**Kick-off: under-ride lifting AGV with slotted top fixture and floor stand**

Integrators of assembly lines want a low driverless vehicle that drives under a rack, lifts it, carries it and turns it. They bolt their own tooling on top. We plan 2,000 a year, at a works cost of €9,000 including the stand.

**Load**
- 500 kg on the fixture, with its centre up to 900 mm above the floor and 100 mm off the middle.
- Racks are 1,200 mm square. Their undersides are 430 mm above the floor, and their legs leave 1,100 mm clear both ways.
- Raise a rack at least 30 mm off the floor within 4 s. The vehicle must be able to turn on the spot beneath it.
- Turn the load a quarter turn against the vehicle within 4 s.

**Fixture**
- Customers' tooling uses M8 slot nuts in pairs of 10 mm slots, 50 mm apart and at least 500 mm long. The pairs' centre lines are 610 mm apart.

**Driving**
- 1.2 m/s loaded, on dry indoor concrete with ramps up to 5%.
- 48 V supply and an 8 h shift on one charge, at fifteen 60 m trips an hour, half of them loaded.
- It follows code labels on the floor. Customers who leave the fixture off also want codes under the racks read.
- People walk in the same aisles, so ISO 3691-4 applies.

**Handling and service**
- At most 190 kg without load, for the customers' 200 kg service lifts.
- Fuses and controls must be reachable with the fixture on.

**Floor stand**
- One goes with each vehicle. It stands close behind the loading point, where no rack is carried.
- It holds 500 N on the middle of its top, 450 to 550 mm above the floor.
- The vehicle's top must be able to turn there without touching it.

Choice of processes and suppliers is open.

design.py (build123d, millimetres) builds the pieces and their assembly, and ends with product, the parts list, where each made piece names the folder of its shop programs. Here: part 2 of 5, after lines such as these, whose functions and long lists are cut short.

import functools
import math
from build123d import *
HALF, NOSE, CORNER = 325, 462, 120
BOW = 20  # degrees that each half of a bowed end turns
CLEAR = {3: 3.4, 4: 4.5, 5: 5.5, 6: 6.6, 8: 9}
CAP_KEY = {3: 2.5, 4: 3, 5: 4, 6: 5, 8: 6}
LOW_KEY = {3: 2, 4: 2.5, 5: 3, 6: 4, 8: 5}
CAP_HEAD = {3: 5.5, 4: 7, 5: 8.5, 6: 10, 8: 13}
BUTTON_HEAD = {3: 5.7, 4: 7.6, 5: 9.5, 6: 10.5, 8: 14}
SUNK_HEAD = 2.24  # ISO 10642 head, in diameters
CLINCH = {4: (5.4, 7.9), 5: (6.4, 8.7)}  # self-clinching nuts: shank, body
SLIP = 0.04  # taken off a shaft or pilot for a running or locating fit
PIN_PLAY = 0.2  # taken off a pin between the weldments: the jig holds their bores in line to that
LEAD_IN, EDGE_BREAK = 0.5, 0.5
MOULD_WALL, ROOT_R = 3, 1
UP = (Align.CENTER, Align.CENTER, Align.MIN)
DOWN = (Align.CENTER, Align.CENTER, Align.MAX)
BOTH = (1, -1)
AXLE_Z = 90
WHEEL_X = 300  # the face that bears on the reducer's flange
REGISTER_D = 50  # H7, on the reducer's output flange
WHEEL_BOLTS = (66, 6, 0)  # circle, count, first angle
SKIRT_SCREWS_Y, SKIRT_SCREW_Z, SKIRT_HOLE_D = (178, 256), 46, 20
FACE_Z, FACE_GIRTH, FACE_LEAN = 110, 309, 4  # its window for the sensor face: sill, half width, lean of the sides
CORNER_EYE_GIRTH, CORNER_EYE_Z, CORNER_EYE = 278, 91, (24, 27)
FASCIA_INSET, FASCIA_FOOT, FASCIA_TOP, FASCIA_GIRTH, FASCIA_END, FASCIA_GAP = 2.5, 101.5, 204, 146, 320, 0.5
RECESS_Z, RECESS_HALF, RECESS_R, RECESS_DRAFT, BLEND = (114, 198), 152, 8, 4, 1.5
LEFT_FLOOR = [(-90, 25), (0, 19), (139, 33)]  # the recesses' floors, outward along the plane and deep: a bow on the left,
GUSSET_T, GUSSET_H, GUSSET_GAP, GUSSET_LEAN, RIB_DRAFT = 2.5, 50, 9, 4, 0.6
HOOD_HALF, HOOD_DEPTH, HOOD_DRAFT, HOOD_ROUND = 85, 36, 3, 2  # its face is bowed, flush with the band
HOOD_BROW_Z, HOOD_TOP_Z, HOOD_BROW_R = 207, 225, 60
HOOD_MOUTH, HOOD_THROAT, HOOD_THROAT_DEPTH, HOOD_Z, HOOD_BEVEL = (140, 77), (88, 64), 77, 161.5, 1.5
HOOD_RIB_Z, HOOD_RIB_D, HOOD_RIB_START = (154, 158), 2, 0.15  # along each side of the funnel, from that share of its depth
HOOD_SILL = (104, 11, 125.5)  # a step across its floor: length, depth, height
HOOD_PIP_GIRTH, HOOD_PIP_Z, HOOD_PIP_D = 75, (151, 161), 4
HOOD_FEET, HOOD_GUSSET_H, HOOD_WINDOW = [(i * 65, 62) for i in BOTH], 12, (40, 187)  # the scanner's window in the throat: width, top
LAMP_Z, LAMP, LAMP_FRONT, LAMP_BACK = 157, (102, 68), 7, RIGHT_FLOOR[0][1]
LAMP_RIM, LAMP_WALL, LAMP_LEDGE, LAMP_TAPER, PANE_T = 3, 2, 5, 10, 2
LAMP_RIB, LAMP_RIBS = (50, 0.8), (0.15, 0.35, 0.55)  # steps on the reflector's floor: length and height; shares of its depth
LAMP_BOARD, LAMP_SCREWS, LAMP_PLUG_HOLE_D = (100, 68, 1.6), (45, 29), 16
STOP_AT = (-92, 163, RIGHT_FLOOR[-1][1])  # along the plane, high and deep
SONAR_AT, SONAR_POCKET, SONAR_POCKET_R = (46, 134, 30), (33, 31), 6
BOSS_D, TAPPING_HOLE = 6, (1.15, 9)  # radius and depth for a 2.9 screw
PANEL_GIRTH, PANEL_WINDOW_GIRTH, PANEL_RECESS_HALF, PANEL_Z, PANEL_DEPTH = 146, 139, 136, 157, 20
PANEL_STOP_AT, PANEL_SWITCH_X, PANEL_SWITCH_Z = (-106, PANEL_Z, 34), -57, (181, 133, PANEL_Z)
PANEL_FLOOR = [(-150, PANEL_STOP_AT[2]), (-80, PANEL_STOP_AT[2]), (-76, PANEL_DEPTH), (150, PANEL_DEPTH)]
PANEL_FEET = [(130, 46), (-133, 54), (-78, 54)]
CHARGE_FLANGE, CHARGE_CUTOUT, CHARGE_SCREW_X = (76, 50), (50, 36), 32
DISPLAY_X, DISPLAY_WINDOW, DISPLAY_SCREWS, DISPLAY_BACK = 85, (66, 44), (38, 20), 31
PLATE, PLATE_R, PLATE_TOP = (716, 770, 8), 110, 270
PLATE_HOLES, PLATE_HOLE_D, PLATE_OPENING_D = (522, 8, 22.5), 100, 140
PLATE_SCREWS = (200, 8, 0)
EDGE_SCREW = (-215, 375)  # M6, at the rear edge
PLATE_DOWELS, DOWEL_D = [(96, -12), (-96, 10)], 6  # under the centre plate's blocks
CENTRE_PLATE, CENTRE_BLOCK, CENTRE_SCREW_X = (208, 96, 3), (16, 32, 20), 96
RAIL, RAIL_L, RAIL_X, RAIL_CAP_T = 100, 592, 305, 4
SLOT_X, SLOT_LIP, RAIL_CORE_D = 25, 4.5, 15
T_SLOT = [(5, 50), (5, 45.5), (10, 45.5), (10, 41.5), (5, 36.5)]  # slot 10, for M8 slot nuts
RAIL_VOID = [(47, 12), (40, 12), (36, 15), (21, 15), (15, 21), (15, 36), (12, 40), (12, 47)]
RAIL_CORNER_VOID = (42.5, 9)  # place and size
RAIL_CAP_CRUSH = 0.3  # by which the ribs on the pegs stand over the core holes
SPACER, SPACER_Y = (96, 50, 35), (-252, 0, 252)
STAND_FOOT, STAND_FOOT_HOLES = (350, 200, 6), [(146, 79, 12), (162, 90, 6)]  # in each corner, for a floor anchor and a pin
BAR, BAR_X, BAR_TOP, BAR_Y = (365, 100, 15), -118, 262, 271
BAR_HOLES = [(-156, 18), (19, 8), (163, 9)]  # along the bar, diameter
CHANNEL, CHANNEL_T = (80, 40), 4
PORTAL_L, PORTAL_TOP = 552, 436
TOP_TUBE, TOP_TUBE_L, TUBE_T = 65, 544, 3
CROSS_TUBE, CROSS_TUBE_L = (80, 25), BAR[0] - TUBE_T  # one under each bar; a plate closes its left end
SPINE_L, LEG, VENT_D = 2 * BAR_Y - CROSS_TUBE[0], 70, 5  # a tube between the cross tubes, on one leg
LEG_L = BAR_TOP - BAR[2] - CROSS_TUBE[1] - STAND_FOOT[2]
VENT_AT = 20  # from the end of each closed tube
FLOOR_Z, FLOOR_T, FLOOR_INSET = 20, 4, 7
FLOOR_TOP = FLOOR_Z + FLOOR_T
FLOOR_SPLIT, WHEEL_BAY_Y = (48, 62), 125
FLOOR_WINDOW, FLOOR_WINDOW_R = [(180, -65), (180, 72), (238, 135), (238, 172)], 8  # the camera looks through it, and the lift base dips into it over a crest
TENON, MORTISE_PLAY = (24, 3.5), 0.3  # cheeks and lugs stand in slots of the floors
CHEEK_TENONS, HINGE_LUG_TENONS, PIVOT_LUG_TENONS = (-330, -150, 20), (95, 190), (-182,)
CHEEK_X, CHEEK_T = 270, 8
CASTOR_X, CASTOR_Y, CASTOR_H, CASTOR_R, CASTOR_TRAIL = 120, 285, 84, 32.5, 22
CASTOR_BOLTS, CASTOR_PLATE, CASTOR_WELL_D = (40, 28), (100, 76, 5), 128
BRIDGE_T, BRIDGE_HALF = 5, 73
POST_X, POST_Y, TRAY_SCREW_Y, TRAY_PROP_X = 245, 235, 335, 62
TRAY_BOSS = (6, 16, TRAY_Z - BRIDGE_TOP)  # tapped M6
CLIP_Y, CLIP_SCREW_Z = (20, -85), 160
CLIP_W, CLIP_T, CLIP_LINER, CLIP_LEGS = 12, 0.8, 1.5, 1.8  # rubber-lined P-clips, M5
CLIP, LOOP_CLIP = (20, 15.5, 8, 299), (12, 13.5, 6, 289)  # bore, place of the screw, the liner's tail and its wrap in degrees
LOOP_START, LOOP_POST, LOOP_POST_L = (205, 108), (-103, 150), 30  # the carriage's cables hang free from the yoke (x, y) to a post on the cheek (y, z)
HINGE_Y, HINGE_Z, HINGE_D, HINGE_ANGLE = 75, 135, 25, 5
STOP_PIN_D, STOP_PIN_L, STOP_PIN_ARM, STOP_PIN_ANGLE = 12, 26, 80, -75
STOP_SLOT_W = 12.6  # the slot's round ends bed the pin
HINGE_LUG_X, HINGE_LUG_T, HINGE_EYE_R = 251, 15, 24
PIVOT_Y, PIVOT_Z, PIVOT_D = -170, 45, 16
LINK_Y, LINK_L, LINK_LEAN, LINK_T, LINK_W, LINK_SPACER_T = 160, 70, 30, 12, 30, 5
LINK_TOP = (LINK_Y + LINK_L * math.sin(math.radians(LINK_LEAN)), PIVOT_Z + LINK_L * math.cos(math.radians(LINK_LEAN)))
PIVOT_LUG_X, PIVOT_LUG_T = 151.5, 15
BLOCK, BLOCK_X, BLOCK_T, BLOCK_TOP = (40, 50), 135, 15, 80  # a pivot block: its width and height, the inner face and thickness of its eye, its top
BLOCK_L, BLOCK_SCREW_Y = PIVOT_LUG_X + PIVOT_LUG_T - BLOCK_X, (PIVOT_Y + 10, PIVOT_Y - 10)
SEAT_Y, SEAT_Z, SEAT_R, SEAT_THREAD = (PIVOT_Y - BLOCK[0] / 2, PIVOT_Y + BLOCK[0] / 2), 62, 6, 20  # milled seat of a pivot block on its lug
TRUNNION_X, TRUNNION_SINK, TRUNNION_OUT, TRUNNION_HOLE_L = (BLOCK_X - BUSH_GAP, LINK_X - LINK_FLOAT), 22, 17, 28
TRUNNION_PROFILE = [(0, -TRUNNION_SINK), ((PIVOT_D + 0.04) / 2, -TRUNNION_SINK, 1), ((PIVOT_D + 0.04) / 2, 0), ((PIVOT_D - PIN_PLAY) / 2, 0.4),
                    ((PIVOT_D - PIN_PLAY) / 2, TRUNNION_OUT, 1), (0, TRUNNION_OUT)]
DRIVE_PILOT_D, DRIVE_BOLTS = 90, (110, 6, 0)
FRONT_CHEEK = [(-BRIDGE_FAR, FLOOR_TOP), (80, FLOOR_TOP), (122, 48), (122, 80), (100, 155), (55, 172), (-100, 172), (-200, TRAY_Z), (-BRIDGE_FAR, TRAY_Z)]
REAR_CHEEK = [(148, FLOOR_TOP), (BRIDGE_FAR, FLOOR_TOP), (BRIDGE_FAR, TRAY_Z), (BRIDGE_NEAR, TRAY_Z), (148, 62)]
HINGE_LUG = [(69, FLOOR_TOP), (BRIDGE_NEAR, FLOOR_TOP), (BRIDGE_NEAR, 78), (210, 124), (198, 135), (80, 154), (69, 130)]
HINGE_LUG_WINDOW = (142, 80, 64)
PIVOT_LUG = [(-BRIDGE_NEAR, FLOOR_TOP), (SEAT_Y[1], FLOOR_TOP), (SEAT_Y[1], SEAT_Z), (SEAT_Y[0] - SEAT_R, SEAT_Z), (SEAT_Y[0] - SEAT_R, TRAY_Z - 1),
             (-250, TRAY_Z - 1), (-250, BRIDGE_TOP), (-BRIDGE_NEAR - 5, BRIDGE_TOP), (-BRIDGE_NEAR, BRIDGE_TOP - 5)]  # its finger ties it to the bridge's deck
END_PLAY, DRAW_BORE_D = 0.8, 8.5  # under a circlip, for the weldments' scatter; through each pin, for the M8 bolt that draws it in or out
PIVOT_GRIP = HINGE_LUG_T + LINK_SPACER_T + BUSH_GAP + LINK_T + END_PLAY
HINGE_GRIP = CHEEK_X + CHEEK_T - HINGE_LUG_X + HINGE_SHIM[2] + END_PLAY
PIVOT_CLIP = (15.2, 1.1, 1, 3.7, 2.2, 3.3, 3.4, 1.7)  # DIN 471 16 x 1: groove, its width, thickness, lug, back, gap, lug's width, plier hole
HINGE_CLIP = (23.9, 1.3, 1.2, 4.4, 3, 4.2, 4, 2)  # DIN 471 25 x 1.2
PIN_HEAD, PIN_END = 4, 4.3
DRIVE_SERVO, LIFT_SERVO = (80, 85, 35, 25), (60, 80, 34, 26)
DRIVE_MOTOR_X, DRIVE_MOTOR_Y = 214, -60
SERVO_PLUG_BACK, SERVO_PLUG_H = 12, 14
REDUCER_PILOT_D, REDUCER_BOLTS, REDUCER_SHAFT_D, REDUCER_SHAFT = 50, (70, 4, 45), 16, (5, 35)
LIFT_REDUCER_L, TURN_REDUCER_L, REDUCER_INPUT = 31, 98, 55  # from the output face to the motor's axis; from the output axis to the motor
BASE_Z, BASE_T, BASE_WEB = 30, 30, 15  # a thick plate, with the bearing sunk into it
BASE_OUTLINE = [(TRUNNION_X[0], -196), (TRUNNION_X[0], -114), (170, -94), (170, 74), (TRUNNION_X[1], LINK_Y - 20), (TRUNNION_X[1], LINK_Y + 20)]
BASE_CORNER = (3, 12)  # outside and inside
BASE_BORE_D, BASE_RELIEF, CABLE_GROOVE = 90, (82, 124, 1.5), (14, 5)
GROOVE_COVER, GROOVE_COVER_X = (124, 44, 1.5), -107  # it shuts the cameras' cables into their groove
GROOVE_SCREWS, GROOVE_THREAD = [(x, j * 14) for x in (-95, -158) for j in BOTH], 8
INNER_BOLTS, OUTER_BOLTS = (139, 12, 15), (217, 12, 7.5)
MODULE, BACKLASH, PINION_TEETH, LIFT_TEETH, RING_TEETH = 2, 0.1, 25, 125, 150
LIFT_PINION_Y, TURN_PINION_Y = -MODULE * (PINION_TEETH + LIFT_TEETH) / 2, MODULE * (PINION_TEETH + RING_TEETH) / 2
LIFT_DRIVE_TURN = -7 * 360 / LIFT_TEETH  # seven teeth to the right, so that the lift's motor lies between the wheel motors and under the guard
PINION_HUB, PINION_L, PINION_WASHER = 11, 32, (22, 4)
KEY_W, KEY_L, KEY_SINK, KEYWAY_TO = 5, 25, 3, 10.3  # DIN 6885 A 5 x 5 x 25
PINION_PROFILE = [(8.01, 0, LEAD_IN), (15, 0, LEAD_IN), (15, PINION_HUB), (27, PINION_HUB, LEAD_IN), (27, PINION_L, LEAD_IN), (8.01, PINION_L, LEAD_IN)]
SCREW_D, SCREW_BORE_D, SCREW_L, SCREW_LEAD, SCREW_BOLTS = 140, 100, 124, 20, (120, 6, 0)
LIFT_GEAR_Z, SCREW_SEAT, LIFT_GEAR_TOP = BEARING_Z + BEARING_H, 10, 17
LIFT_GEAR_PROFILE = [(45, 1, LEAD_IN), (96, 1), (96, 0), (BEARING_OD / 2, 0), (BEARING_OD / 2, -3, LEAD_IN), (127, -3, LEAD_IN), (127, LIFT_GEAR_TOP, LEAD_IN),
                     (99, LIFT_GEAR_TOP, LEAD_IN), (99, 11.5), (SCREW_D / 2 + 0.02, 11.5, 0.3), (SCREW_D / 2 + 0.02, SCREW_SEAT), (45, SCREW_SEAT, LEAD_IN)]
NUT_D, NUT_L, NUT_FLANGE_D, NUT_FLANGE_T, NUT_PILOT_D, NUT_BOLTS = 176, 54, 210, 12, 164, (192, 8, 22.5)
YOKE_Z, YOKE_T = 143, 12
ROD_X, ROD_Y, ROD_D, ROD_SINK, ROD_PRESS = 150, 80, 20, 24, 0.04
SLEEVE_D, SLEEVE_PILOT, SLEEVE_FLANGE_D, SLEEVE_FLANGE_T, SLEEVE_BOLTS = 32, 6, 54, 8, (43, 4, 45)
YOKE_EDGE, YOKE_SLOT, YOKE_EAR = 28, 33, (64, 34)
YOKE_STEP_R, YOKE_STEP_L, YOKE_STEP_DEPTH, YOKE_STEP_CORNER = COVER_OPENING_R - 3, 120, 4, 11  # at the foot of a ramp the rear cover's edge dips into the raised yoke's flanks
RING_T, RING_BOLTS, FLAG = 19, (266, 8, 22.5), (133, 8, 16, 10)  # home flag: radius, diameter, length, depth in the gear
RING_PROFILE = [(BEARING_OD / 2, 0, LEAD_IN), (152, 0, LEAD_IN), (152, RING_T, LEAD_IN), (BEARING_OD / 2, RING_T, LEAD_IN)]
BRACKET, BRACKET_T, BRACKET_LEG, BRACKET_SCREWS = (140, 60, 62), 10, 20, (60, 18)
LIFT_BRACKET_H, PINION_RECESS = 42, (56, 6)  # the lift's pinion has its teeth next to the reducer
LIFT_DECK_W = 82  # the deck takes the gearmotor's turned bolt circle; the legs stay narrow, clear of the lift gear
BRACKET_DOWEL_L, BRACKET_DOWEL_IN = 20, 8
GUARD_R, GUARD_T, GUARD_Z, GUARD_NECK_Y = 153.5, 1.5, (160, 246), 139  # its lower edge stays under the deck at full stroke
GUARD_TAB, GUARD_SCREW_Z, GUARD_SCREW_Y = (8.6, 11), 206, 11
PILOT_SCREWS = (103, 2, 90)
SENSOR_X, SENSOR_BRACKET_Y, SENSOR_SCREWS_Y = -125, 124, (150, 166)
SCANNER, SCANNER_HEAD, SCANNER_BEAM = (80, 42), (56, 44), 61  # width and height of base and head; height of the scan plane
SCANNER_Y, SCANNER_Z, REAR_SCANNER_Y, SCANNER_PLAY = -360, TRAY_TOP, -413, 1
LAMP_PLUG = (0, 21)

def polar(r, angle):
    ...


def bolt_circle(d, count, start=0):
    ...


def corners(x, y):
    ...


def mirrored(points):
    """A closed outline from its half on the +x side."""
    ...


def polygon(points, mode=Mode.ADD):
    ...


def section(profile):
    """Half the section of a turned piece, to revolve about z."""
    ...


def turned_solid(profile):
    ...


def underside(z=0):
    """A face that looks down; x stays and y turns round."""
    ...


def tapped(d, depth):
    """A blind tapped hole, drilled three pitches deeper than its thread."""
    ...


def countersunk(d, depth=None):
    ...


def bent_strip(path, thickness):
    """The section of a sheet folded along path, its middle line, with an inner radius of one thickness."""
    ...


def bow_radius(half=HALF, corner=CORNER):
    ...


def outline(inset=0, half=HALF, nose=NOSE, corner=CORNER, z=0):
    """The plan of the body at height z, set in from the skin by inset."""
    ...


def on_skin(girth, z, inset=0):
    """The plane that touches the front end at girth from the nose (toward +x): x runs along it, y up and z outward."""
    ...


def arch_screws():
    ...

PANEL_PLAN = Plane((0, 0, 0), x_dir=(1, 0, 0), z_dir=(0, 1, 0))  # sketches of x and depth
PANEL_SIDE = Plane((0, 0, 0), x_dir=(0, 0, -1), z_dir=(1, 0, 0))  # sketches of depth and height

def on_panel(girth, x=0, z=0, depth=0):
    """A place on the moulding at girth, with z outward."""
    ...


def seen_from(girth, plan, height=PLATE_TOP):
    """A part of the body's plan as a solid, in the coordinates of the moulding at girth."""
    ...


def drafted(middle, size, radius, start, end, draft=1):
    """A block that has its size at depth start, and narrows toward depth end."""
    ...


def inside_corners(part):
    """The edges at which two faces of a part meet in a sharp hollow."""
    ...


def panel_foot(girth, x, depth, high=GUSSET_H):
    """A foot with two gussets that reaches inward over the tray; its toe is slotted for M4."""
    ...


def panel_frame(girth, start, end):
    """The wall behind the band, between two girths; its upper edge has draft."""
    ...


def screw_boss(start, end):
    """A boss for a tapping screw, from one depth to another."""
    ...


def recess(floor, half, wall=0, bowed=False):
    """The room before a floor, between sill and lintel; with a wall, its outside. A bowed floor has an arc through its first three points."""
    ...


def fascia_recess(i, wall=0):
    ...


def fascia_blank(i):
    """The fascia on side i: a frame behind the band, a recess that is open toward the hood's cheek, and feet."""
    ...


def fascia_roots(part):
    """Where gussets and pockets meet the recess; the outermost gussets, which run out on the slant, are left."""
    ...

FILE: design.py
def sonar_pocket(wall=0):
    with BuildPart() as pocket:
        add(drafted(SONAR_AT[:2], [v + 2 * wall for v in SONAR_POCKET], SONAR_POCKET_R + wall, LEFT_FLOOR[1][1], SONAR_AT[2] + wall, RECESS_DRAFT))
        fillet(pocket.edges().group_by(Axis.Z)[0], ROOT_R + wall)
    return pocket.part


def make_left_fascia():
    with BuildPart() as fascia:
        add(sonar_pocket(MOULD_WALL))
        add(fascia_recess(1, 1), mode=Mode.SUBTRACT)
        add(fascia_blank(1))
        add(sonar_pocket(), mode=Mode.SUBTRACT)
        fillet(fascia_roots(fascia.part), ROOT_R)
        with Locations(SONAR_AT[:2]):
            Hole(9.2)  # M18 sensor
    return fascia.part


def make_right_fascia():
    with BuildPart() as fascia:
        add(fascia_blank(-1))
        fillet(fascia_roots(fascia.part), ROOT_R)
        with Locations(STOP_AT[:2]):
            Hole(11.15)  # IEC 60947-5-1 panel hole
        with Locations((0, LAMP_Z)):
            with Locations(*corners(*LAMP_SCREWS)):
                Hole(CLEAR[3] / 2)
            with Locations(LAMP_PLUG):
                Hole(LAMP_PLUG_HOLE_D / 2)
    return fascia.part


def lamp_funnel(wall=0):
    """The room between the lamp's pane and its board; with a wall, its outside."""
    start, end = LAMP_FRONT + PANE_T, LAMP_BACK - LAMP_BOARD[2]
    slope = math.degrees(math.atan2(LAMP_TAPER - LAMP_LEDGE, end - start))
    return drafted((0, 0), [v + 2 * (wall - LAMP_LEDGE) for v in LAMP], RECESS_R + wall, start, end, slope)


def lamp_case(wall=0):
    """The lamp's outside; with a wall, the room within."""
    return drafted((0, 0), [v + 2 * (LAMP_RIM - wall) for v in LAMP], 2 * LAMP_WALL - wall, LAMP_BACK - 0.2, LAMP_FRONT + (PANE_T + wall) * bool(wall))


def make_lamp_reflector():
    """A white box with a seat for the pane and a funnel down to the board."""
    start, end = LAMP_FRONT + PANE_T, LAMP_BACK - LAMP_BOARD[2]
    with BuildPart() as lamp:
        add(lamp_case())
        add(lamp_case(LAMP_WALL), mode=Mode.SUBTRACT)
        add(lamp_funnel(LAMP_WALL))
        with Locations(*corners(*LAMP_SCREWS)):
            add(screw_boss(start, end))
        fillet(lamp.edges().filter_by(Plane.XY).filter_by_position(Axis.Z, -start - LAMP_WALL - 0.1, -start - 0.1), LAMP_WALL / 2)
        add(lamp_funnel(), mode=Mode.SUBTRACT)
        add(drafted((0, 0), [v + 0.8 for v in LAMP], 3.4, LAMP_FRONT, start), mode=Mode.SUBTRACT)
        for share in LAMP_RIBS:
            floor = LAMP_LEDGE + share * (LAMP_TAPER - LAMP_LEDGE) - LAMP[1] / 2
            depth = start + share * (end - start)
            add(drafted((0, floor), (LAMP_RIB[0], 2 * LAMP_RIB[1]), 0, depth + 3 * LAMP_RIB[1], depth))
        with Locations(underside(-end)), Locations(*corners(*LAMP_SCREWS)):
            Cone(TAPPING_HOLE[0] - 0.1, TAPPING_HOLE[0] + 0.05, end - start - LAMP_WALL, align=DOWN, mode=Mode.SUBTRACT)
    return lamp.part


def hood_body(wall=0):
    """The hood's brow, face and apron, swung about the middle of the bow, between its cheeks; with a wall, the room inside."""
    sill, brow, top, apron = FACE_Z + 1 + wall, HOOD_BROW_Z - wall / 2, HOOD_TOP_Z - wall, FASCIA_INSET + wall
    bow, half = Axis((0, 0, -bow_radius()), (0, 1, 0)), HOOD_HALF - wall
    with BuildSketch(PANEL_SIDE) as side:
        with BuildLine():
            Polyline((wall, brow), (wall, sill + 1.5 * wall), (apron, sill - LEAD_IN), (apron, 0), (HOOD_DEPTH + 1, 0), (HOOD_DEPTH + 1, top))
            RadiusArc((wall, brow), (HOOD_DEPTH + 1, top), HOOD_BROW_R - wall)
        make_face()
    with BuildPart() as body:
        revolve(side.sketch.rotate(bow, -BOW), bow, 2 * BOW)
        with BuildSketch(PANEL_PLAN):
            polygon(mirrored([(half - polar(HOOD_DEPTH + 1, HOOD_DRAFT)[1], -1), (half, HOOD_DEPTH)]))
        extrude(amount=PLATE_TOP, mode=Mode.INTERSECT)
        fillet([e for e in body.edges() if e.center().Z > 1 - HOOD_DEPTH and e.center().Y > sill + 1], BLEND if wall else HOOD_ROUND)
    return body.part


def hood_funnel(wall=0):
    """The room from the mouth to the throat; with a wall, its outside."""
    with BuildPart() as funnel:
        for depth, (w, h) in ((-LEAD_IN, HOOD_MOUTH), (HOOD_THROAT_DEPTH + wall, HOOD_THROAT)):
            with BuildSketch(Plane.XY.offset(-depth)), Locations((0, HOOD_Z)):
                RectangleRounded(w + 2 * wall, h + 2 * wall, 4 + wall)
        loft(ruled=True)
        fillet(funnel.edges().group_by(Axis.Z)[0], BLEND + wall)
        if wall:
            add(seen_from(0, outline(wall / 2)), mode=Mode.INTERSECT)
    return funnel.part


def make_hood():
    with BuildPart() as hood:
        add(hood_body())
        add(hood_body(MOULD_WALL), mode=Mode.SUBTRACT)
        split(bisect_by=Plane((0, FASCIA_FOOT, 0), z_dir=(0, *polar(1, 1))))
        for foot in HOOD_FEET:
            add(panel_foot(0, *foot, HOOD_GUSSET_H))
        add(hood_funnel(MOULD_WALL))
        fillet(hood.edges(Select.NEW), ROOT_R)
        add(hood_funnel(), mode=Mode.SUBTRACT)
        chamfer([e for e in hood.edges(Select.NEW) if math.hypot((e @ 0.5).X, (e @ 0.5).Z + bow_radius()) > bow_radius() - 0.01], HOOD_BEVEL)
        for i in BOTH:
            mouth, throat = Vector(i * HOOD_MOUTH[0] / 2, 0, LEAD_IN), Vector(i * HOOD_THROAT[0] / 2, 0, -HOOD_THROAT_DEPTH - 1)
            with Locations(*[Plane(throat + (0, z, 0), z_dir=mouth - throat) for z in HOOD_RIB_Z]):
                Cylinder(HOOD_RIB_D / 2, (1 - HOOD_RIB_START) * (throat - mouth).length, align=UP)
        length, depth, top = HOOD_SILL
        add(drafted((0, top - 1), (length, 2), 0, 3 * depth, depth))
        with Locations(*[on_panel(0).inverse() * on_skin(HOOD_PIP_GIRTH, z).location for z in HOOD_PIP_Z]):
            Cone(HOOD_PIP_D / 2 + LEAD_IN, HOOD_PIP_D / 2 - LEAD_IN, 2 * LEAD_IN)
        with Locations(PANEL_PLAN), Locations((0, NOSE + SCANNER_Y)):  # it goes down over the scanner's base
            Cylinder(SCANNER[0] / 2 + SCANNER_PLAY, SCANNER_Z + SCANNER[1] + SCANNER_PLAY, align=UP, mode=Mode.SUBTRACT)
        add(drafted((0, 0), (HOOD_WINDOW[0], 2 * HOOD_WINDOW[1]), 4, HOOD_THROAT_DEPTH + MOULD_WALL + 1, HOOD_THROAT_DEPTH - 1), mode=Mode.SUBTRACT)
    return hood.part


def make_lamp_window():
    with BuildPart() as pane:
        with BuildSketch():
            RectangleRounded(*LAMP, 3)
        extrude(amount=PANE_T)
    return pane.part


def make_corner_window():
    with BuildPart() as pane:
        with BuildSketch():
            RectangleRounded(CORNER_EYE[0] - 1.5, CORNER_EYE[1] - 1.5, 2)
        extrude(amount=PANE_T)
    return pane.part


def make_rear_panel():
    with BuildPart() as panel:
        add(recess(PANEL_FLOOR, PANEL_RECESS_HALF, MOULD_WALL))
        add(seen_from(0, outline(FASCIA_INSET + 1)), mode=Mode.INTERSECT)
        add(panel_frame(0, -PANEL_GIRTH, PANEL_GIRTH))
        fillet(inside_corners(panel.part), BLEND)
        for x, depth in PANEL_FEET:
            add(panel_foot(0, x, depth, GUSSET_H / 2 if x > 0 else GUSSET_H))  # lower under the display
        add(recess(PANEL_FLOOR, PANEL_RECESS_HALF), mode=Mode.SUBTRACT)
        with Locations(PANEL_STOP_AT[:2]):
            Hole(11.15)  # IEC 60947-5-1 panel holes
        with Locations(*[(PANEL_SWITCH_X, z) for z in PANEL_SWITCH_Z]):
            Hole(8.1)
        for x, window in ((0, CHARGE_CUTOUT), (DISPLAY_X, DISPLAY_WINDOW)):
            add(drafted((x, PANEL_Z), window, 1, PANEL_DEPTH + MOULD_WALL, PANEL_DEPTH), mode=Mode.SUBTRACT)
        with Locations((0, PANEL_Z)), GridLocations(2 * CHARGE_SCREW_X, 0, 2, 1):
            add(screw_boss(PANEL_DEPTH + 1, PANEL_DEPTH + TAPPING_HOLE[1] - 1))
            Hole(TAPPING_HOLE[0])
        with Locations((DISPLAY_X, PANEL_Z)), Locations(*corners(*DISPLAY_SCREWS)):
            add(screw_boss(PANEL_DEPTH + 1, DISPLAY_BACK))
            with Locations(underside(-DISPLAY_BACK)):
                Hole(*TAPPING_HOLE)
    return panel.part


# ---------------------------------------------------------------- load plate and fixture


def make_load_plate():
    with BuildPart() as plate:
        with BuildSketch():
            RectangleRounded(*PLATE[:2], PLATE_R)
            Circle(PLATE_OPENING_D / 2, mode=Mode.SUBTRACT)
            with Locations(*bolt_circle(*PLATE_HOLES)):
                Circle(PLATE_HOLE_D / 2, mode=Mode.SUBTRACT)
        extrude(amount=PLATE[2])
        chamfer(plate.faces().filter_by(Plane.XY).edges(), EDGE_BREAK)
        with Locations(Plane.XY.offset(PLATE[2])):
            with Locations(*rail_bolts()):
                Hole(CLEAR[8] / 2)
            with Locations(*plate_screws()):
                countersunk(8)
            with Locations(*PLATE_DOWELS):
                Hole(DOWEL_D / 2 + 0.05)
            with GridLocations(2 * CENTRE_SCREW_X, 0, 2, 1):
                Hole(2.5)  # M5
            with Locations(EDGE_SCREW):
                Hole(3)  # M6
    return plate.part


def plate_screws():
    """Six places of eight: the centre plate's blocks stand on the other two."""
    return [(x, y) for x, y in bolt_circle(*PLATE_SCREWS) if abs(y) > 1]


def rail_bolts():
    return [(i * RAIL_X + j * SLOT_X, y) for i in BOTH for y in SPACER_Y for j in BOTH]


def make_centre_plate():
    with BuildPart() as plate:
        with BuildSketch():
            RectangleRounded(*CENTRE_PLATE[:2], 2)
            with GridLocations(2 * CENTRE_SCREW_X, 0, 2, 1):
                Circle(CLEAR[5] / 2, mode=Mode.SUBTRACT)
        extrude(amount=CENTRE_PLATE[2])
    return plate.part


def make_centre_block():
    with BuildPart() as block:
        Box(*CENTRE_BLOCK, align=UP)
        Hole(CLEAR[5] / 2)
    return block.part


def rail_section():
    with BuildSketch() as profile:
        RectangleRounded(RAIL, RAIL, 2)
        for turn in range(4):
            cos, sin = polar(1, 90 * turn)
            for i in BOTH:
                polygon([((x + i * SLOT_X) * cos - y * sin, (x + i * SLOT_X) * sin + y * cos) for x, y in mirrored(T_SLOT)], mode=Mode.SUBTRACT)
        polygon([(x * c - y * s, x * s + y * c) for c, s in bolt_circle(2, 4) for x, y in RAIL_VOID], mode=Mode.SUBTRACT)
        with Locations(*corners(SLOT_X, SLOT_X)):
            Circle(RAIL_CORE_D / 2, mode=Mode.SUBTRACT)
        with Locations(*corners(RAIL_CORNER_VOID[0], RAIL_CORNER_VOID[0])):
            RectangleRounded(RAIL_CORNER_VOID[1], RAIL_CORNER_VOID[1], 1, mode=Mode.SUBTRACT)
    return profile.sketch


def make_rail():
    with BuildPart() as rail:
        extrude(rail_section(), RAIL_L / 2, both=True)
    return rail.part


def make_rail_cap():
    """A shallow lid with four hollow pegs, whose ribs crush in the rail's core holes."""
    r = RAIL_CORE_D / 2
    with BuildPart() as cap:
        with BuildSketch():
            RectangleRounded(RAIL, RAIL, 2)
        extrude(amount=RAIL_CAP_T, taper=2)
        fillet(cap.edges().group_by(Axis.Z)[-1], 1)
        with Locations(*corners(SLOT_X, SLOT_X)):
            add(turned_solid([(r - 2.2, 0), (r - 0.25, 0), (r - 0.45, -10), (r - 2, -10)]))
            with PolarLocations(r + RAIL_CAP_CRUSH - 1, 3):
                add(turned_solid([(0, 0), (1.05, 0), (0.94, -6), (0, -9)]))
    return cap.part


def make_rail_spacer():
    with BuildPart() as spacer:
        Box(*SPACER, align=UP)
        with GridLocations(2 * SLOT_X, 0, 2, 1):
            Hole(CLEAR[8] / 2)
    return spacer.part


# ---------------------------------------------------------------- floor stand


def make_stand_foot():
    with BuildPart() as foot:
        with BuildSketch():
            RectangleRounded(*STAND_FOOT[:2], 3)
            round_holes([(*p, d) for x, y, d in STAND_FOOT_HOLES for p in corners(x, y)])
        extrude(amount=STAND_FOOT[2])
        chamfer(foot.faces().sort_by(Axis.Z)[-1].outer_wire().edges(), EDGE_BREAK)
    return foot.part


def make_portal_bar():
    with BuildPart() as bar:
        Box(*BAR, align=DOWN)
        chamfer(bar.faces().filter_by(Plane.XY).edges(), EDGE_BREAK)
        for x, d in BAR_HOLES:
            with Locations((x, 0)):
                Hole(d / 2)
    return bar.part


def box_tube(w, h, length):
    with BuildPart() as tube:
        with BuildSketch():
            Rectangle(w, h)
            Rectangle(w - 2 * TUBE_T, h - 2 * TUBE_T, mode=Mode.SUBTRACT)
        extrude(amount=length)
    return tube.part


def make_top_tube():
    return box_tube(TOP_TUBE, TOP_TUBE, TOP_TUBE_L)


def vented_tube(w, h, length):
    """A tube that is welded shut at both ends, with a vent in its +y wall."""
    with BuildPart() as tube:
        add(box_tube(w, h, length))
        with Locations(Plane((0, h / 2, VENT_AT), z_dir=(0, 1, 0))):
            Hole(VENT_D / 2, 2 * TUBE_T)
    return tube.part


def make_stand_leg():
    return vented_tube(LEG, LEG, LEG_L)


def make_stand_spine():
    return vented_tube(*CROSS_TUBE, SPINE_L)


def make_portal_cross_tube():
    return box_tube(*CROSS_TUBE, CROSS_TUBE_L)


def make_cross_tube_end():
    with BuildPart() as end:
        Box(*CROSS_TUBE, TUBE_T, align=UP)
    return end.part


def mitred_channel(length, mitres):
    """A channel along z with its back on y = 0, mitred at the top end or at both."""
    w, h = CHANNEL
    with BuildPart() as channel:
        with BuildSketch():
            polygon(mirrored([(w / 2, 0), (w / 2, h), (w / 2 - CHANNEL_T, h), (w / 2 - CHANNEL_T, CHANNEL_T)]))
        extrude(amount=length)
        split(bisect_by=Plane((0, 0, length), z_dir=(0, -1, -1)))
        if mitres == 2:
            split(bisect_by=Plane((0, 0, 0), z_dir=(0, -1, 1)))
    return channel.part


def make_portal_upright():
    return mitred_channel(PORTAL_TOP - BAR_TOP, 1)


def make_portal_beam():
    return mitred_channel(PORTAL_L, 2)


# ---------------------------------------------------------------- frames; upright plates are drawn flat, with x along the body and y up


def castor_places(j):
    return [(i * CASTOR_X, j * CASTOR_Y) for i in BOTH]


def mortises(x, thickness, places):
    """Slots on both sides for the tenons of an upright plate whose inner face is at x."""
    with Locations(*[(i * (x + thickness / 2), y) for i in BOTH for y in places]):
        Rectangle(thickness + MORTISE_PLAY, TENON[0] + MORTISE_PLAY, mode=Mode.SUBTRACT)


def floor_window():
    with BuildSketch() as window:
        polygon(mirrored(FLOOR_WINDOW))
        fillet(window.vertices(), FLOOR_WINDOW_R)
    return window.sketch


def make_front_floor():
    with BuildPart() as floor:
        with BuildSketch():
            add(outline(FLOOR_INSET))
            split(bisect_by=Plane.XZ.offset(-FLOOR_SPLIT[0]))
            with GridLocations(2 * (CHEEK_X + CHEEK_T + 30), 0, 2, 1):
                Rectangle(60, 2 * WHEEL_BAY_Y, mode=Mode.SUBTRACT)
            with Locations(*castor_places(-1)):
                Circle(CASTOR_WELL_D / 2, mode=Mode.SUBTRACT)
            add(floor_window(), mode=Mode.SUBTRACT)
            mortises(CHEEK_X, CHEEK_T, CHEEK_TENONS)
            mortises(PIVOT_LUG_X, PIVOT_LUG_T, PIVOT_LUG_TENONS)
        extrude(amount=FLOOR_T)
    return floor.part


def make_rear_floor():
    with BuildPart() as floor:
        with BuildSketch():
            add(outline(FLOOR_INSET))
            split(bisect_by=Plane.XZ.offset(-FLOOR_SPLIT[1]), keep=Keep.BOTTOM)
            with GridLocations(2 * (HINGE_LUG_X + HINGE_LUG_T + 30), 0, 2, 1):
                Rectangle(60, 2 * (REAR_CHEEK[0][0] - 6), mode=Mode.SUBTRACT)
            with Locations(*castor_places(1)):
                Circle(CASTOR_WELL_D / 2, mode=Mode.SUBTRACT)
            add(floor_window(), mode=Mode.SUBTRACT)
            mortises(HINGE_LUG_X, HINGE_LUG_T, HINGE_LUG_TENONS)
        extrude(amount=FLOOR_T)
        with Locations(*from_below(scanner_screws(-REAR_SCANNER_Y), 0)):
            countersunk(4)
    return floor.part


def upright_plate(points, tenons):
    polygon(points)
    for x in tenons:
        with Locations((x, FLOOR_TOP)):
            Rectangle(*TENON, align=DOWN[1:])


def round_holes(holes):
    for x, y, d in holes:
        with Locations((x, y)):
            Circle(d / 2, mode=Mode.SUBTRACT)


def stop_pin_place():
    y, z = polar(STOP_PIN_ARM, STOP_PIN_ANGLE)
    return HINGE_Y + y, HINGE_Z + z


def clip_screws():
    return [(y, CLIP_SCREW_Z) for y in CLIP_Y]


def make_front_cheek():
    swing = HINGE_ANGLE - math.degrees((STOP_SLOT_W - STOP_PIN_D) / 2 / STOP_PIN_ARM)
    with BuildPart() as cheek:
        with BuildSketch():
            upright_plate(FRONT_CHEEK, CHEEK_TENONS)
            round_holes([(0, AXLE_Z, DRIVE_PILOT_D), *[(x, AXLE_Z + y, CLEAR[8]) for x, y in bolt_circle(*DRIVE_BOLTS)], (HINGE_Y, HINGE_Z, HINGE_D),
                         *[(x, AXLE_Z + y, 4) for x, y in arch_screws()], *[(-y, SKIRT_SCREW_Z, 8) for y in SKIRT_SCREWS_Y],
                         *[(*p, 5) for p in (*clip_screws(), LOOP_POST)]])
            with BuildLine(mode=Mode.PRIVATE) as track:
                CenterArc((HINGE_Y, HINGE_Z), STOP_PIN_ARM, STOP_PIN_ANGLE - swing, 2 * swing)
            SlotArc(track.wire(), STOP_SLOT_W, mode=Mode.SUBTRACT)
        extrude(amount=CHEEK_T)
    return cheek.part


def make_rear_cheek():
    with BuildPart() as cheek:
        with BuildSketch():
            polygon(REAR_CHEEK)
            round_holes([(y, SKIRT_SCREW_Z, 8) for y in SKIRT_SCREWS_Y])
        extrude(amount=CHEEK_T)
    return cheek.part


def make_hinge_lug():
    with BuildPart() as lug:
        with BuildSketch():
            upright_plate(HINGE_LUG, HINGE_LUG_TENONS)
            with Locations((HINGE_Y, HINGE_Z)):
                Circle(HINGE_EYE_R)
            round_holes([(HINGE_Y, HINGE_Z, HINGE_D + 3), (*stop_pin_place(), STOP_PIN_D), (*LINK_TOP, PIVOT_D), HINGE_LUG_WINDOW])
        extrude(amount=HINGE_LUG_T)
    return lug.part


def make_pivot_lug():
    with BuildPart() as lug:
        with BuildSketch() as side:
            upright_plate(PIVOT_LUG, PIVOT_LUG_TENONS)
            fillet(side.vertices().sort_by_distance((SEAT_Y[0], SEAT_Z))[0], SEAT_R)
        extrude(amount=PIVOT_LUG_T)
        with Locations(*[Plane((y, SEAT_Z, PIVOT_LUG_T / 2), z_dir=(0, 1, 0)) for y in BLOCK_SCREW_Y]):
            tapped(8, SEAT_THREAD)
    return lug.part


def make_tray_boss():
    return make_ring(*TRAY_BOSS)


def make_castor_bridge():
    middle = BRIDGE_HALF - BRIDGE_T / 2
    with BuildPart() as bridge:
        extrude(bent_strip(mirrored([(middle, FLOOR_TOP), (middle, CASTOR_H + BRIDGE_T / 2)]), BRIDGE_T), CHEEK_X, both=True)
        with Locations(*[p for x in (POST_X, TRAY_PROP_X) for p in corners(TRAY_SCREW_Y - CASTOR_Y, x)]):  # under the tray bosses
            Hole(CLEAR[6] / 2)
    return bridge.part


def make_swing_link():
    with BuildPart() as link:
        with BuildSketch():
            SlotCenterToCenter(LINK_L, LINK_W, rotation=90)
            with GridLocations(0, LINK_L, 1, 2):
                Circle(PIVOT_D / 2 + 1, mode=Mode.SUBTRACT)
        extrude(amount=LINK_T)
    return link.part


def block_holes():
    return [(y - PIVOT_Y, BLOCK_TOP - PIVOT_Z, BLOCK_L - PIVOT_LUG_T / 2) for y in BLOCK_SCREW_Y]


def block_section():
    """An extruded angle, in y and z of the block."""
    top, seat = BLOCK_TOP - PIVOT_Z, SEAT_Z - PIVOT_Z
    with BuildSketch() as angle:
        polygon([(top - BLOCK[1], 0), (top, 0), (top, BLOCK_L), (seat, BLOCK_L), (seat, BLOCK_T), (top - BLOCK[1], BLOCK_T)])
        fillet(angle.vertices(), 1)
    return angle.sketch


def make_pivot_block():
    """Its foot lies on the pivot lug, and its eye, along z, hangs inboard of it. It finds its place on the trunnion before it is bolted."""
    with BuildPart() as block:
        extrude(Plane.YZ * block_section(), BLOCK[0] / 2, both=True)
        with Locations(underside()):
            CounterSinkHole(PIVOT_D / 2 + 1, PIVOT_D / 2 + 1 + LEAD_IN, BLOCK_T + 1, 90)
        with Locations(*[Plane(p, z_dir=(0, 1, 0)) for p in block_holes()]):
            Hole(CLEAR[8] / 2)
    return block.part


def make_trunnion():
    with BuildPart() as pin:
        revolve(section(TRUNNION_PROFILE), Axis.Z)
    return pin.part


def pin_profile(d, grip, clip, pressed):
    """A hollow, headed pin with a circlip groove; pressed is the length next to the head that is 0.04 over size."""
    r, seat = (d - PIN_PLAY) / 2, (d + 0.04) / 2
    return [(DRAW_BORE_D / 2, -PIN_HEAD), (d / 2 + 3, -PIN_HEAD, LEAD_IN), (d / 2 + 3, 0), (seat, 0), (seat, pressed - 1), (r, pressed - 0.5), (r, grip),
            (clip[0] / 2, grip), (clip[0] / 2, grip + clip[1]), (r, grip + clip[1]), (r, grip + PIN_END, 1), (DRAW_BORE_D / 2, grip + PIN_END)]

def make_pivot_pin():
    with BuildPart() as pin:
        revolve(section(pin_profile(PIVOT_D, PIVOT_GRIP, PIVOT_CLIP, HINGE_LUG_T)), Axis.Z)
    return pin.part


def make_hinge_pin():
    with BuildPart() as pin:
        revolve(section(pin_profile(HINGE_D, HINGE_GRIP, HINGE_CLIP, CHEEK_T)), Axis.Z)
    return pin.part


# ---------------------------------------------------------------- standard parts


def make_ring(bore, outside, length):
    """A washer, spacer or sleeve."""
    with BuildPart() as ring:
        Cylinder(outside / 2, length, align=UP)
        Hole(bore / 2)
    return ring.part


def make_dowel(d, length):
    with BuildPart() as dowel:
        Cylinder(d / 2, length, align=UP)
        chamfer(dowel.edges().filter_by(GeomType.CIRCLE), d / 10)
    return dowel.part


def socket_screw(profile, key, top, depth):
    with BuildPart() as screw:
        revolve(section(profile), Axis.Z)
        with BuildSketch(Plane.XY.offset(top)):
            RegularPolygon(key / 2, 6, major_radius=False)
        extrude(amount=-depth, mode=Mode.SUBTRACT)
    return screw.part


def make_cap_screw(d, length):
    r = CAP_HEAD[d] / 2
    return socket_screw([(0, -length), (d / 2, -length, LEAD_IN), (d / 2, 0), (r, 0), (r, d, d / 10), (0, d)], CAP_KEY[d], d, 0.55 * d)


def make_sunk_screw(d, length):
    r = SUNK_HEAD * d / 2
    return socket_screw([(0, -length), (d / 2, -length, LEAD_IN), (d / 2, d / 2 - r), (r, 0), (0, 0)], LOW_KEY[d], 0, 0.44 * d)


def make_button_screw(d, length):
    r, h = BUTTON_HEAD[d] / 2, 0.55 * d
    with BuildPart() as screw:
        with BuildSketch(Plane.XZ):
            with BuildLine():
                Polyline((0.45 * r, h), (0, h), (0, -length), (d / 2 - LEAD_IN, -length), (d / 2, LEAD_IN - length), (d / 2, 0), (r, 0), (r, 0.15 * h))
                RadiusArc((r, 0.15 * h), (0.45 * r, h), -r)
            make_face()
        revolve(axis=Axis.Z)
        with BuildSketch(Plane.XY.offset(h)):
            RegularPolygon(LOW_KEY[d] / 2, 6, major_radius=False)
        extrude(amount=-0.6 * h, mode=Mode.SUBTRACT)
    return screw.part


def make_hex_screw(d, length, flats, head):
    with BuildPart() as screw:
        with BuildSketch():
            RegularPolygon(flats / 2, 6, major_radius=False)
        extrude(amount=head)
        revolve(section([(0, -length), (d / 2, -length, LEAD_IN), (d / 2, 0), (0, 0)]), Axis.Z)
    return screw.part


def make_tapping_screw(d, length):
    r, h = 0.95 * d, 0.83 * d
    with BuildPart() as screw:
        revolve(section([(0, -length), (0.1 * d, -length), (d / 2, 0.8 * d - length), (d / 2, 0), (r, 0), (r, h, 0.3 * d), (0, h)]), Axis.Z)
        with Locations((0, 0, h)), PolarLocations(0, 2, angular_range=180):
            Box(d, 0.2 * d, h, mode=Mode.SUBTRACT)
    return screw.part


def make_nut(d, flats, height):
    with BuildPart() as nut:
        with BuildSketch():
            RegularPolygon(flats / 2, 6, major_radius=False)
            Circle(d / 2, mode=Mode.SUBTRACT)
        extrude(amount=height)
    return nut.part


def make_lock_nut():
    """ISO 7040 M8."""
    with BuildPart() as nut:
        add(make_nut(8, 13, 6.8))
        revolve(section([(4, 6.8), (6.1, 6.8), (6.1, 9.2, 0.9), (4, 9.2)]), Axis.Z)
    return nut.part


def make_weld_stud():
    """ISO 13918 PT M8 x 16."""
    return turned_solid([(0, 0), (4.5, 0), (4.5, 1, 0.25), (3.6, 1), (3.6, 2), (4, 2), (4, 16, 0.75), (0, 16)])


def make_clip_band(d, screw, *_):
    axis = d / 2 + CLIP_LINER + CLIP_T
    r, bend, upper, end = axis - CLIP_T / 2, CLIP_LINER + CLIP_T / 2, CLIP_LEGS - CLIP_T / 2, screw + CLIP_W / 2
    fall = math.degrees(math.asin((axis - upper - bend) / (r + bend)))
    knee = polar(r + bend, fall)[0]
    with BuildPart() as band:
        with BuildLine(Plane.XZ) as path:
            Line((end, CLIP_T / 2), (0, CLIP_T / 2))
            CenterArc((0, axis), r, -90, -270 - fall)
            CenterArc((knee, upper + bend), bend, 180 - fall, 90 + fall)
            Line((knee, upper), (end, upper))
        with BuildSketch(Plane((end, 0, CLIP_T / 2), x_dir=(0, 1, 0), z_dir=(-1, 0, 0))):
            Rectangle(CLIP_W, CLIP_T)
        sweep(path=path.line)
        with Locations((screw, 0)):
            Hole(2.65)
        fillet(band.edges().filter_by(Axis.Z).group_by(Axis.X)[-1], 0.4 * CLIP_W)
    return band.part


def make_clip_liner(d, _screw, tail, wrap_angle):
    axis = d / 2 + CLIP_LINER + CLIP_T
    with BuildPart() as liner:
        with BuildSketch(Plane.YZ) as channel:  # it grips the band's edges
            with Locations((0, CLIP_LINER / 2)):
                Rectangle(CLIP_W + 2.4, 2 * CLIP_T + CLIP_LINER)
            with Locations((0, CLIP_T / 2)):
                Rectangle(CLIP_W + 0.1, CLIP_T + 0.1, mode=Mode.SUBTRACT)
            with Locations((0, -0.5)):
                Rectangle(CLIP_W - 4, 1.2, mode=Mode.SUBTRACT)
        extrude(amount=tail)
        revolve(channel.sketch, Axis((0, 0, axis), (0, 1, 0)), wrap_angle)
        split(bisect_by=Plane.XY)
    return liner.part


def make_clinch_nut(d):
    with BuildPart() as nut:
        Cylinder(CLINCH[d][1] / 2, 2, align=UP)
        Cylinder(CLINCH[d][0] / 2, 0.9, align=DOWN)
        Hole(d / 2)
    return nut.part


def make_standoff(d, flats, length, stud):
    with BuildPart() as standoff:
        with BuildSketch():
            RegularPolygon(flats / 2, 6, major_radius=False)
        extrude(amount=length)
        Cylinder(d / 2, stud, align=DOWN)
        with Locations((0, 0, length)):
            Hole(d / 2, 2.5 * d)
    return standoff.part


def make_slot_nut():
    with BuildPart() as nut:
        with BuildSketch(Plane.XZ):
            polygon(mirrored([(4.85, -1.8), (4.85, 0), (7.5, 0), (7.5, 5), (5, 7.5)]))
        extrude(amount=11, both=True)
        Hole(4)
    return nut.part


def make_flanged_bush(bore, wall, length, flange):
    with BuildPart() as bush:
        revolve(section([(bore / 2, wall, wall / 2), (flange / 2, wall), (flange / 2, 0), (bore / 2 + wall, 0),
                         (bore / 2 + wall, wall - length, 0.3), (bore / 2, wall - length)]), Axis.Z)
    return bush.part


def make_circlip(groove, _slot, thickness, lug, back, gap, wide, hole):
    inner, apart = groove / 2, gap + wide
    with BuildPart() as clip:
        with BuildSketch() as flat:
            with Locations((0, 0.2 * back)):
                Circle(inner + 0.8 * back)
            with Locations((0, -0.6 * inner)), GridLocations(apart, 0, 2, 1):
                Rectangle(wide, inner + lug, align=DOWN[1:])
            Circle(inner + lug, mode=Mode.INTERSECT)
            Circle(inner, mode=Mode.SUBTRACT)
            Rectangle(gap, inner + 2 * lug, align=DOWN[1:], mode=Mode.SUBTRACT)
            fillet(flat.vertices(), 0.15 * back)
            with Locations((0, -math.sqrt((inner + lug - hole) ** 2 - apart**2 / 4))), GridLocations(apart, 0, 2, 1):
                Circle(hole / 2, mode=Mode.SUBTRACT)
        extrude(amount=thickness)
    return clip.part


# ---------------------------------------------------------------- bought castors and gearmotors


def make_castor_plate():
    with BuildPart() as plate:
        with BuildSketch(Plane.XY.offset(CASTOR_H)):
            RectangleRounded(*CASTOR_PLATE[:2], 10)
            with Locations(*corners(*CASTOR_BOLTS)):
                Circle(4.75, mode=Mode.SUBTRACT)
        extrude(amount=-CASTOR_PLATE[2])
        revolve(section([(0, 80), (30, 80), (30, 75), (12, 75), (12, 72), (16, 72), (16, 70), (0, 70)]), Axis.Z)  # swivel race and king pin
    return plate.part


def make_castor_fork():
    with BuildPart() as fork:
        revolve(section([(0, 67), (32, 67, 1), (32, 74.95), (12.05, 74.95), (12.05, 72.05), (16.2, 72.05), (16.2, 69.5), (0, 69.5)]), Axis.Z)
        with BuildSketch(Plane.YZ):
            polygon([(-22, 67), (30, 67), (CASTOR_TRAIL + 14, CASTOR_R), (CASTOR_TRAIL - 12, CASTOR_R - 6)])
            with Locations((CASTOR_TRAIL, CASTOR_R)):
                Circle(15)
                Circle(7.55, mode=Mode.SUBTRACT)
        extrude(amount=5.5, both=True)
    return fork.part


def make_castor_wheels():
    with BuildPart() as wheels:
        revolve(section([(0, 0), (7.5, 0), (7.5, 5.7), (CASTOR_R, 5.7, 2), (CASTOR_R, 28, 2), (24, 28), (23, 25), (9, 25), (9, 28), (0, 28)]), Axis.Z)
        mirror(about=Plane.XY)
    return wheels.part


def make_drive_reducer():
    """Bevel input and planetary stage; z = 0 is the flange that lies on the cheek."""
    axis = DRIVE_MOTOR_X - CHEEK_X
    with BuildPart() as housing:
        revolve(section([(0, -16), (42, -16), (42, -12), (62, -12, 1), (62, 0), ((DRIVE_PILOT_D - SLIP) / 2, 0), ((DRIVE_PILOT_D - SLIP) / 2, 20, 1),
                         (30.05, 20), (30.05, 10.05), (36, 10.05), (36, -0.05), (0, -0.05)]), Axis.Z)
        with BuildSketch(Plane.XY.offset(axis)):
            RectangleRounded(84, 84, 8)
        extrude(amount=41, both=True)
        with BuildSketch(Plane.YZ), Locations((0, axis)):
            RectangleRounded(DRIVE_SERVO[0], DRIVE_SERVO[0], 6)
        extrude(amount=-DRIVE_MOTOR_Y)
        with Locations(*bolt_circle(*DRIVE_BOLTS)):
            Hole(4, 12.5)
    return housing.part


def make_drive_output():
    face = WHEEL_X - CHEEK_X
    with BuildPart() as flange:
        revolve(section([(0, 0), (35.9, 0), (35.9, 10), (30, 10), (30, 20.5), (41, 20.5), (41, face, LEAD_IN), ((REGISTER_D - SLIP) / 2, face),
                         ((REGISTER_D - SLIP) / 2, face + 6, 1), (0, face + 6)]), Axis.Z)
        with Locations(Plane.XY.offset(face)), Locations(*bolt_circle(*WHEEL_BOLTS)):
            Hole(4, 9.5)
    return flange.part


def make_angle_reducer(length):
    """Size 60; z = 0 is the output face, and the motor lies along +x."""
    size = LIFT_SERVO[0]
    with BuildPart() as housing:
        with BuildSketch():
            RectangleRounded(size, size, 4)
        extrude(amount=-12)
        Cylinder(size / 2 - 1, length, align=DOWN)
        with BuildSketch(Plane.YZ.offset(-size / 2)), Locations((0, -length)):
            RectangleRounded(size, size, 5)
        extrude(amount=size / 2 + REDUCER_INPUT)
        revolve(section([(0, 0), ((REDUCER_PILOT_D - SLIP) / 2, 0), ((REDUCER_PILOT_D - SLIP) / 2, 3, LEAD_IN), (0, 3)]), Axis.Z)
        revolve(section([(0, 3), (10.05, 3), (10.05, -9.95), (18, -9.95), (18, -30.05), (0, -30.05)]), Axis.Z, mode=Mode.SUBTRACT)
        with Locations(*bolt_circle(*REDUCER_BOLTS)):
            Hole(2.5, 12)
    return housing.part


def make_reducer_shaft():
    start, end = REDUCER_SHAFT
    with BuildPart() as shaft:
        revolve(section([(0, -30), (17.9, -30), (17.9, -10), (10, -10), (10, start), (REDUCER_SHAFT_D / 2, start),
                         (REDUCER_SHAFT_D / 2, end, LEAD_IN), (0, end)]), Axis.Z)
        with Locations((0, 0, end)):
            Hole(2.5, 12.5)
        with BuildSketch(key_seat()):
            SlotOverall(KEY_L, KEY_W)
        extrude(amount=KEY_W, mode=Mode.SUBTRACT)
    return shaft.part


def key_seat():
    return Plane((REDUCER_SHAFT_D / 2 - KEY_SINK, 0, sum(REDUCER_SHAFT) / 2), x_dir=(0, 0, 1), z_dir=(1, 0, 0))


def make_key():
    with BuildPart() as key:
        with BuildSketch():
            SlotOverall(KEY_L, KEY_W)
        extrude(amount=KEY_W)
        chamfer(key.edges().filter_by(Plane.XY), 0.3)
    return key.part


def servo_section(size, length, plug):
    """One section of a servo motor along z, with its keyed socket on the +y side."""
    with BuildPart() as case:
        with BuildSketch() as end:
            Rectangle(size, size)
            chamfer(end.vertices(), size / 8)
        extrude(amount=length)
        if plug:
            with Locations((0, size / 2, length - SERVO_PLUG_BACK)):
                Box(18, SERVO_PLUG_H, 18, align=(Align.CENTER, Align.MIN, Align.CENTER))
    return case.part


def make_motor(servo):
    return servo_section(servo[0], servo[1], True)


def make_brake(servo):
    return servo_section(servo[0] - 2, servo[2], False)


def make_encoder(servo):
    return servo_section(servo[0], servo[3], True)


# ---------------------------------------------------------------- lift and turntable


def gear_outline(teeth):
    """Involute teeth of 20 degrees, one of them on +x."""
    r = MODULE * teeth / 2
    base, root, tip = polar(r, 20)[0], r - 1.25 * MODULE, r + MODULE + 0.3
    involute = lambda radius: math.degrees(math.sqrt(radius**2 / base**2 - 1) - math.acos(base / radius))
    half = lambda radius: math.degrees((math.pi * MODULE / 2 - BACKLASH) / (2 * r)) + involute(r) - involute(max(radius, base))
    start, edges = max(base, root), []
    for k in range(teeth):
        middle = 360 * k / teeth
        for i in BOTH:
            edges.append(Edge.make_three_point_arc(*[polar(q, middle + i * half(q)) for q in (start, 0.6 * start + 0.4 * tip, tip)]))
            if root < base:
                edges.append(Edge.make_line(*[polar(q, middle + i * half(q)) for q in (root, base)]))
        edges.append(Edge.make_line(polar(tip, middle - half(tip)), polar(tip, middle + half(tip))))
        edges.append(Edge.make_line(polar(root, middle + half(root)), polar(root, middle + 360 / teeth - half(root))))
    face = Face(Wire(edges))
    return face if face.normal_at().Z > 0 else -face


def toothed(profile, teeth):
    """A turned blank with its teeth cut."""
    low, high = min(p[1] for p in profile), max(p[1] for p in profile)
    with BuildPart() as gear:
        extrude(Pos(0, 0, low - 1) * gear_outline(teeth), high - low + 2)
        revolve(section(profile), Axis.Z, mode=Mode.INTERSECT)
    return gear.part


def make_pinion():
    with BuildPart() as pinion:
        add(toothed(PINION_PROFILE, PINION_TEETH))
        Box(KEYWAY_TO, KEY_W, PINION_L, align=(Align.MIN, Align.CENTER, Align.MIN), mode=Mode.SUBTRACT)
    return pinion.part


def make_lift_gear():
    with BuildPart() as gear:
        add(toothed(LIFT_GEAR_PROFILE, LIFT_TEETH))
        with Locations(*bolt_circle(*OUTER_BOLTS)):
            Hole(4, LIFT_GEAR_TOP + 1)  # M8
        with Locations(underside(1)), Locations(*bolt_circle(*SCREW_BOLTS)):
            countersunk(8, SCREW_SEAT)
    return gear.part


def make_ring_gear():
    with BuildPart() as gear:
        add(toothed(RING_PROFILE, RING_TEETH))
        with Locations(underside()), Locations(*bolt_circle(*RING_BOLTS)):
            countersunk(6, RING_T + 1)
        with Locations((0, FLAG[0])):
            Hole(FLAG[1] / 2, RING_T + 1)
    return gear.part


def trunnion_places():
    """Where the four trunnions leave the lift base, each pointing outward."""
    return across(TRUNNION_X[0], [(PIVOT_Y, PIVOT_Z)]) + across(TRUNNION_X[1], [(LINK_Y, PIVOT_Z)])


def block_screws():
    return [(i * (PIVOT_LUG_X + PIVOT_LUG_T / 2), y) for i in BOTH for y in BLOCK_SCREW_Y]


def bracket_screws(pinion_y):
    return [(x, pinion_y + y) for x, y in corners(*BRACKET_SCREWS)]


def bracket_dowels(pinion_y):
    return [(i * BRACKET_SCREWS[0], pinion_y) for i in BOTH]


def at_lift_drive(points):
    return [tuple(Vector(p).rotate(Axis.Z, LIFT_DRIVE_TURN))[:2] for p in points]


def sleeve_screws():
    return [(x + u, y + v) for x, y in corners(ROD_X, ROD_Y) for u, v in bolt_circle(*SLEEVE_BOLTS)]


def ear_holes():
    """The left one takes the screw of the cables' clip, the right one a tie for the home sensor's lead."""
    return [(i * (LOOP_START[0] - LOOP_CLIP[1]), LOOP_START[1]) for i in BOTH]


def guard_tabs():
    return [(i * (GUARD_R + GUARD_T / 2), 0) for i in BOTH]


def guard_screws():
    return [(TURN_PINION_Y + j * GUARD_SCREW_Y, GUARD_SCREW_Z) for j in BOTH]


def base_plan():
    points = [Vector(p) for p in mirrored(BASE_OUTLINE)]
    with BuildSketch() as plan:
        polygon(mirrored(BASE_OUTLINE))
        for k, corner in enumerate(points):
            inside = (corner - points[k - 1]).cross(points[(k + 1) % len(points)] - corner).Z < 0
            fillet(plan.vertices().sort_by_distance(corner)[0], BASE_CORNER[inside])
    return plan.sketch


def make_lift_base():
    with BuildPart() as base:
        extrude(base_plan(), BASE_T)
        with Locations((0, 0, BASE_T)):
            CounterBoreHole(BASE_BORE_D / 2, BASE_RELIEF[1], BASE_T - BASE_WEB)
            with Locations(*corners(ROD_X, ROD_Y)):
                CounterSinkHole((ROD_D - ROD_PRESS) / 2, ROD_D / 2 + LEAD_IN, ROD_SINK, 90)
        with BuildSketch(Plane.XY.offset(BASE_WEB)):  # the bearing's outer ring turns clear of the plate
            Circle(BASE_RELIEF[1])
            Circle(BASE_RELIEF[0], mode=Mode.SUBTRACT)
        extrude(amount=-BASE_RELIEF[2], mode=Mode.SUBTRACT)
        with Locations(*from_below(bolt_circle(*INNER_BOLTS) + corners(ROD_X, ROD_Y) + at_lift_drive(bracket_screws(LIFT_PINION_Y)), 0)):
            countersunk(8)
        for d, places in ((DOWEL_D, at_lift_drive(bracket_dowels(LIFT_PINION_Y))), (4, bolt_circle(*PILOT_SCREWS)), (5, [(SENSOR_X, y) for y in SENSOR_SCREWS_Y])):
            with Locations(*places):
                Hole(d / 2)  # reamed or tapped
        with Locations((0, 0, -BASE_Z)), Locations(*trunnion_places()):
            CounterSinkHole(PIVOT_D / 2, PIVOT_D / 2 + LEAD_IN, TRUNNION_HOLE_L, 90)
        Box(2 * ROD_X, *CABLE_GROOVE, align=(Align.MAX, Align.CENTER, Align.MIN), mode=Mode.SUBTRACT)  # for the cameras' cables
        with Locations(*from_below(GROOVE_SCREWS, 0)):
            tapped(4, GROOVE_THREAD)
    return base.part


def make_groove_cover():
    with BuildPart() as cover:
        with BuildSketch():
            with Locations((GROOVE_COVER_X, 0)):
                RectangleRounded(*GROOVE_COVER[:2], 4)
            round_holes([(*p, CLEAR[4]) for p in GROOVE_SCREWS])
        extrude(amount=GROOVE_COVER[2])
    return cover.part


def yoke_steps():
    """The plan of the step in each flank of the yoke, outside the covers' opening."""
    with BuildSketch() as steps:
        Rectangle(2 * (ROD_X + YOKE_EDGE + YOKE_STEP_CORNER + 1), YOKE_STEP_L)
        Circle(YOKE_STEP_R, mode=Mode.SUBTRACT)
        fillet(steps.vertices(), YOKE_STEP_CORNER)
    return steps.sketch


def make_yoke():
    with BuildPart() as yoke:
        with BuildSketch():
            RectangleRounded(2 * (ROD_X + YOKE_EDGE), 2 * (ROD_Y + YOKE_EDGE), YOKE_EDGE)
            RectangleRounded(BRACKET[0] + 8, TURN_PINION_Y + BRACKET[1] / 2, 4, align=UP[1:])
            with Locations(*[(i * (LOOP_START[0] + 10 - YOKE_EAR[0] / 2), LOOP_START[1] + 10) for i in BOTH]):
                RectangleRounded(*YOKE_EAR, 4, align=DOWN[1:])
            with Locations((0, TURN_PINION_Y - YOKE_SLOT)):
                RectangleRounded(2 * YOKE_SLOT, 80, 4, align=UP[1:], mode=Mode.SUBTRACT)
            Circle(NUT_PILOT_D / 2, mode=Mode.SUBTRACT)
            for d, places in ((SLEEVE_D, corners(ROD_X, ROD_Y)), (CLEAR[8], bolt_circle(*NUT_BOLTS) + guard_tabs()), (5, sleeve_screws() + ear_holes()),
                              (DOWEL_D, bracket_dowels(TURN_PINION_Y)), (12, [(-FLAG[0], 0)])):
                with Locations(*places):
                    Circle(d / 2, mode=Mode.SUBTRACT)
        extrude(amount=YOKE_T)
        extrude(Pos(0, 0, YOKE_T) * yoke_steps(), -YOKE_STEP_DEPTH, mode=Mode.SUBTRACT)
        with Locations(underside()), Locations(*bracket_screws(-TURN_PINION_Y)):
            countersunk(8)
    return yoke.part


def bracket_blank(height, deck=BRACKET[1]):
    """A bridge with the gearmotor's seat; each leg has two threads and a dowel hole."""
    with BuildPart() as bracket:
        Box(*BRACKET[:2], height, align=UP)
        Box(BRACKET[0] - 2 * BRACKET_LEG, BRACKET[1], height - BRACKET_T, align=UP, mode=Mode.SUBTRACT)
        with Locations((0, 0, height)):
            Box(BRACKET[0], deck, BRACKET_T, align=DOWN)
        Hole(REDUCER_PILOT_D / 2)
        with Locations(*from_below(bracket_screws(0), 0)):
            tapped(8, 20)
        with Locations(*from_below(bracket_dowels(0), 0)):
            Hole(DOWEL_D / 2 + 0.01, BRACKET_DOWEL_IN + 2)
    return bracket.part


def make_lift_bracket():
    with BuildPart() as bracket:
        add(bracket_blank(LIFT_BRACKET_H, LIFT_DECK_W))
        with Locations(underside(LIFT_BRACKET_H - BRACKET_T)):
            Hole(PINION_RECESS[0] / 2, PINION_RECESS[1])
        with Locations(*from_below(bolt_circle(*REDUCER_BOLTS[:2], REDUCER_BOLTS[2] - LIFT_DRIVE_TURN), LIFT_BRACKET_H - BRACKET_T)):
            countersunk(5)
    return bracket.part
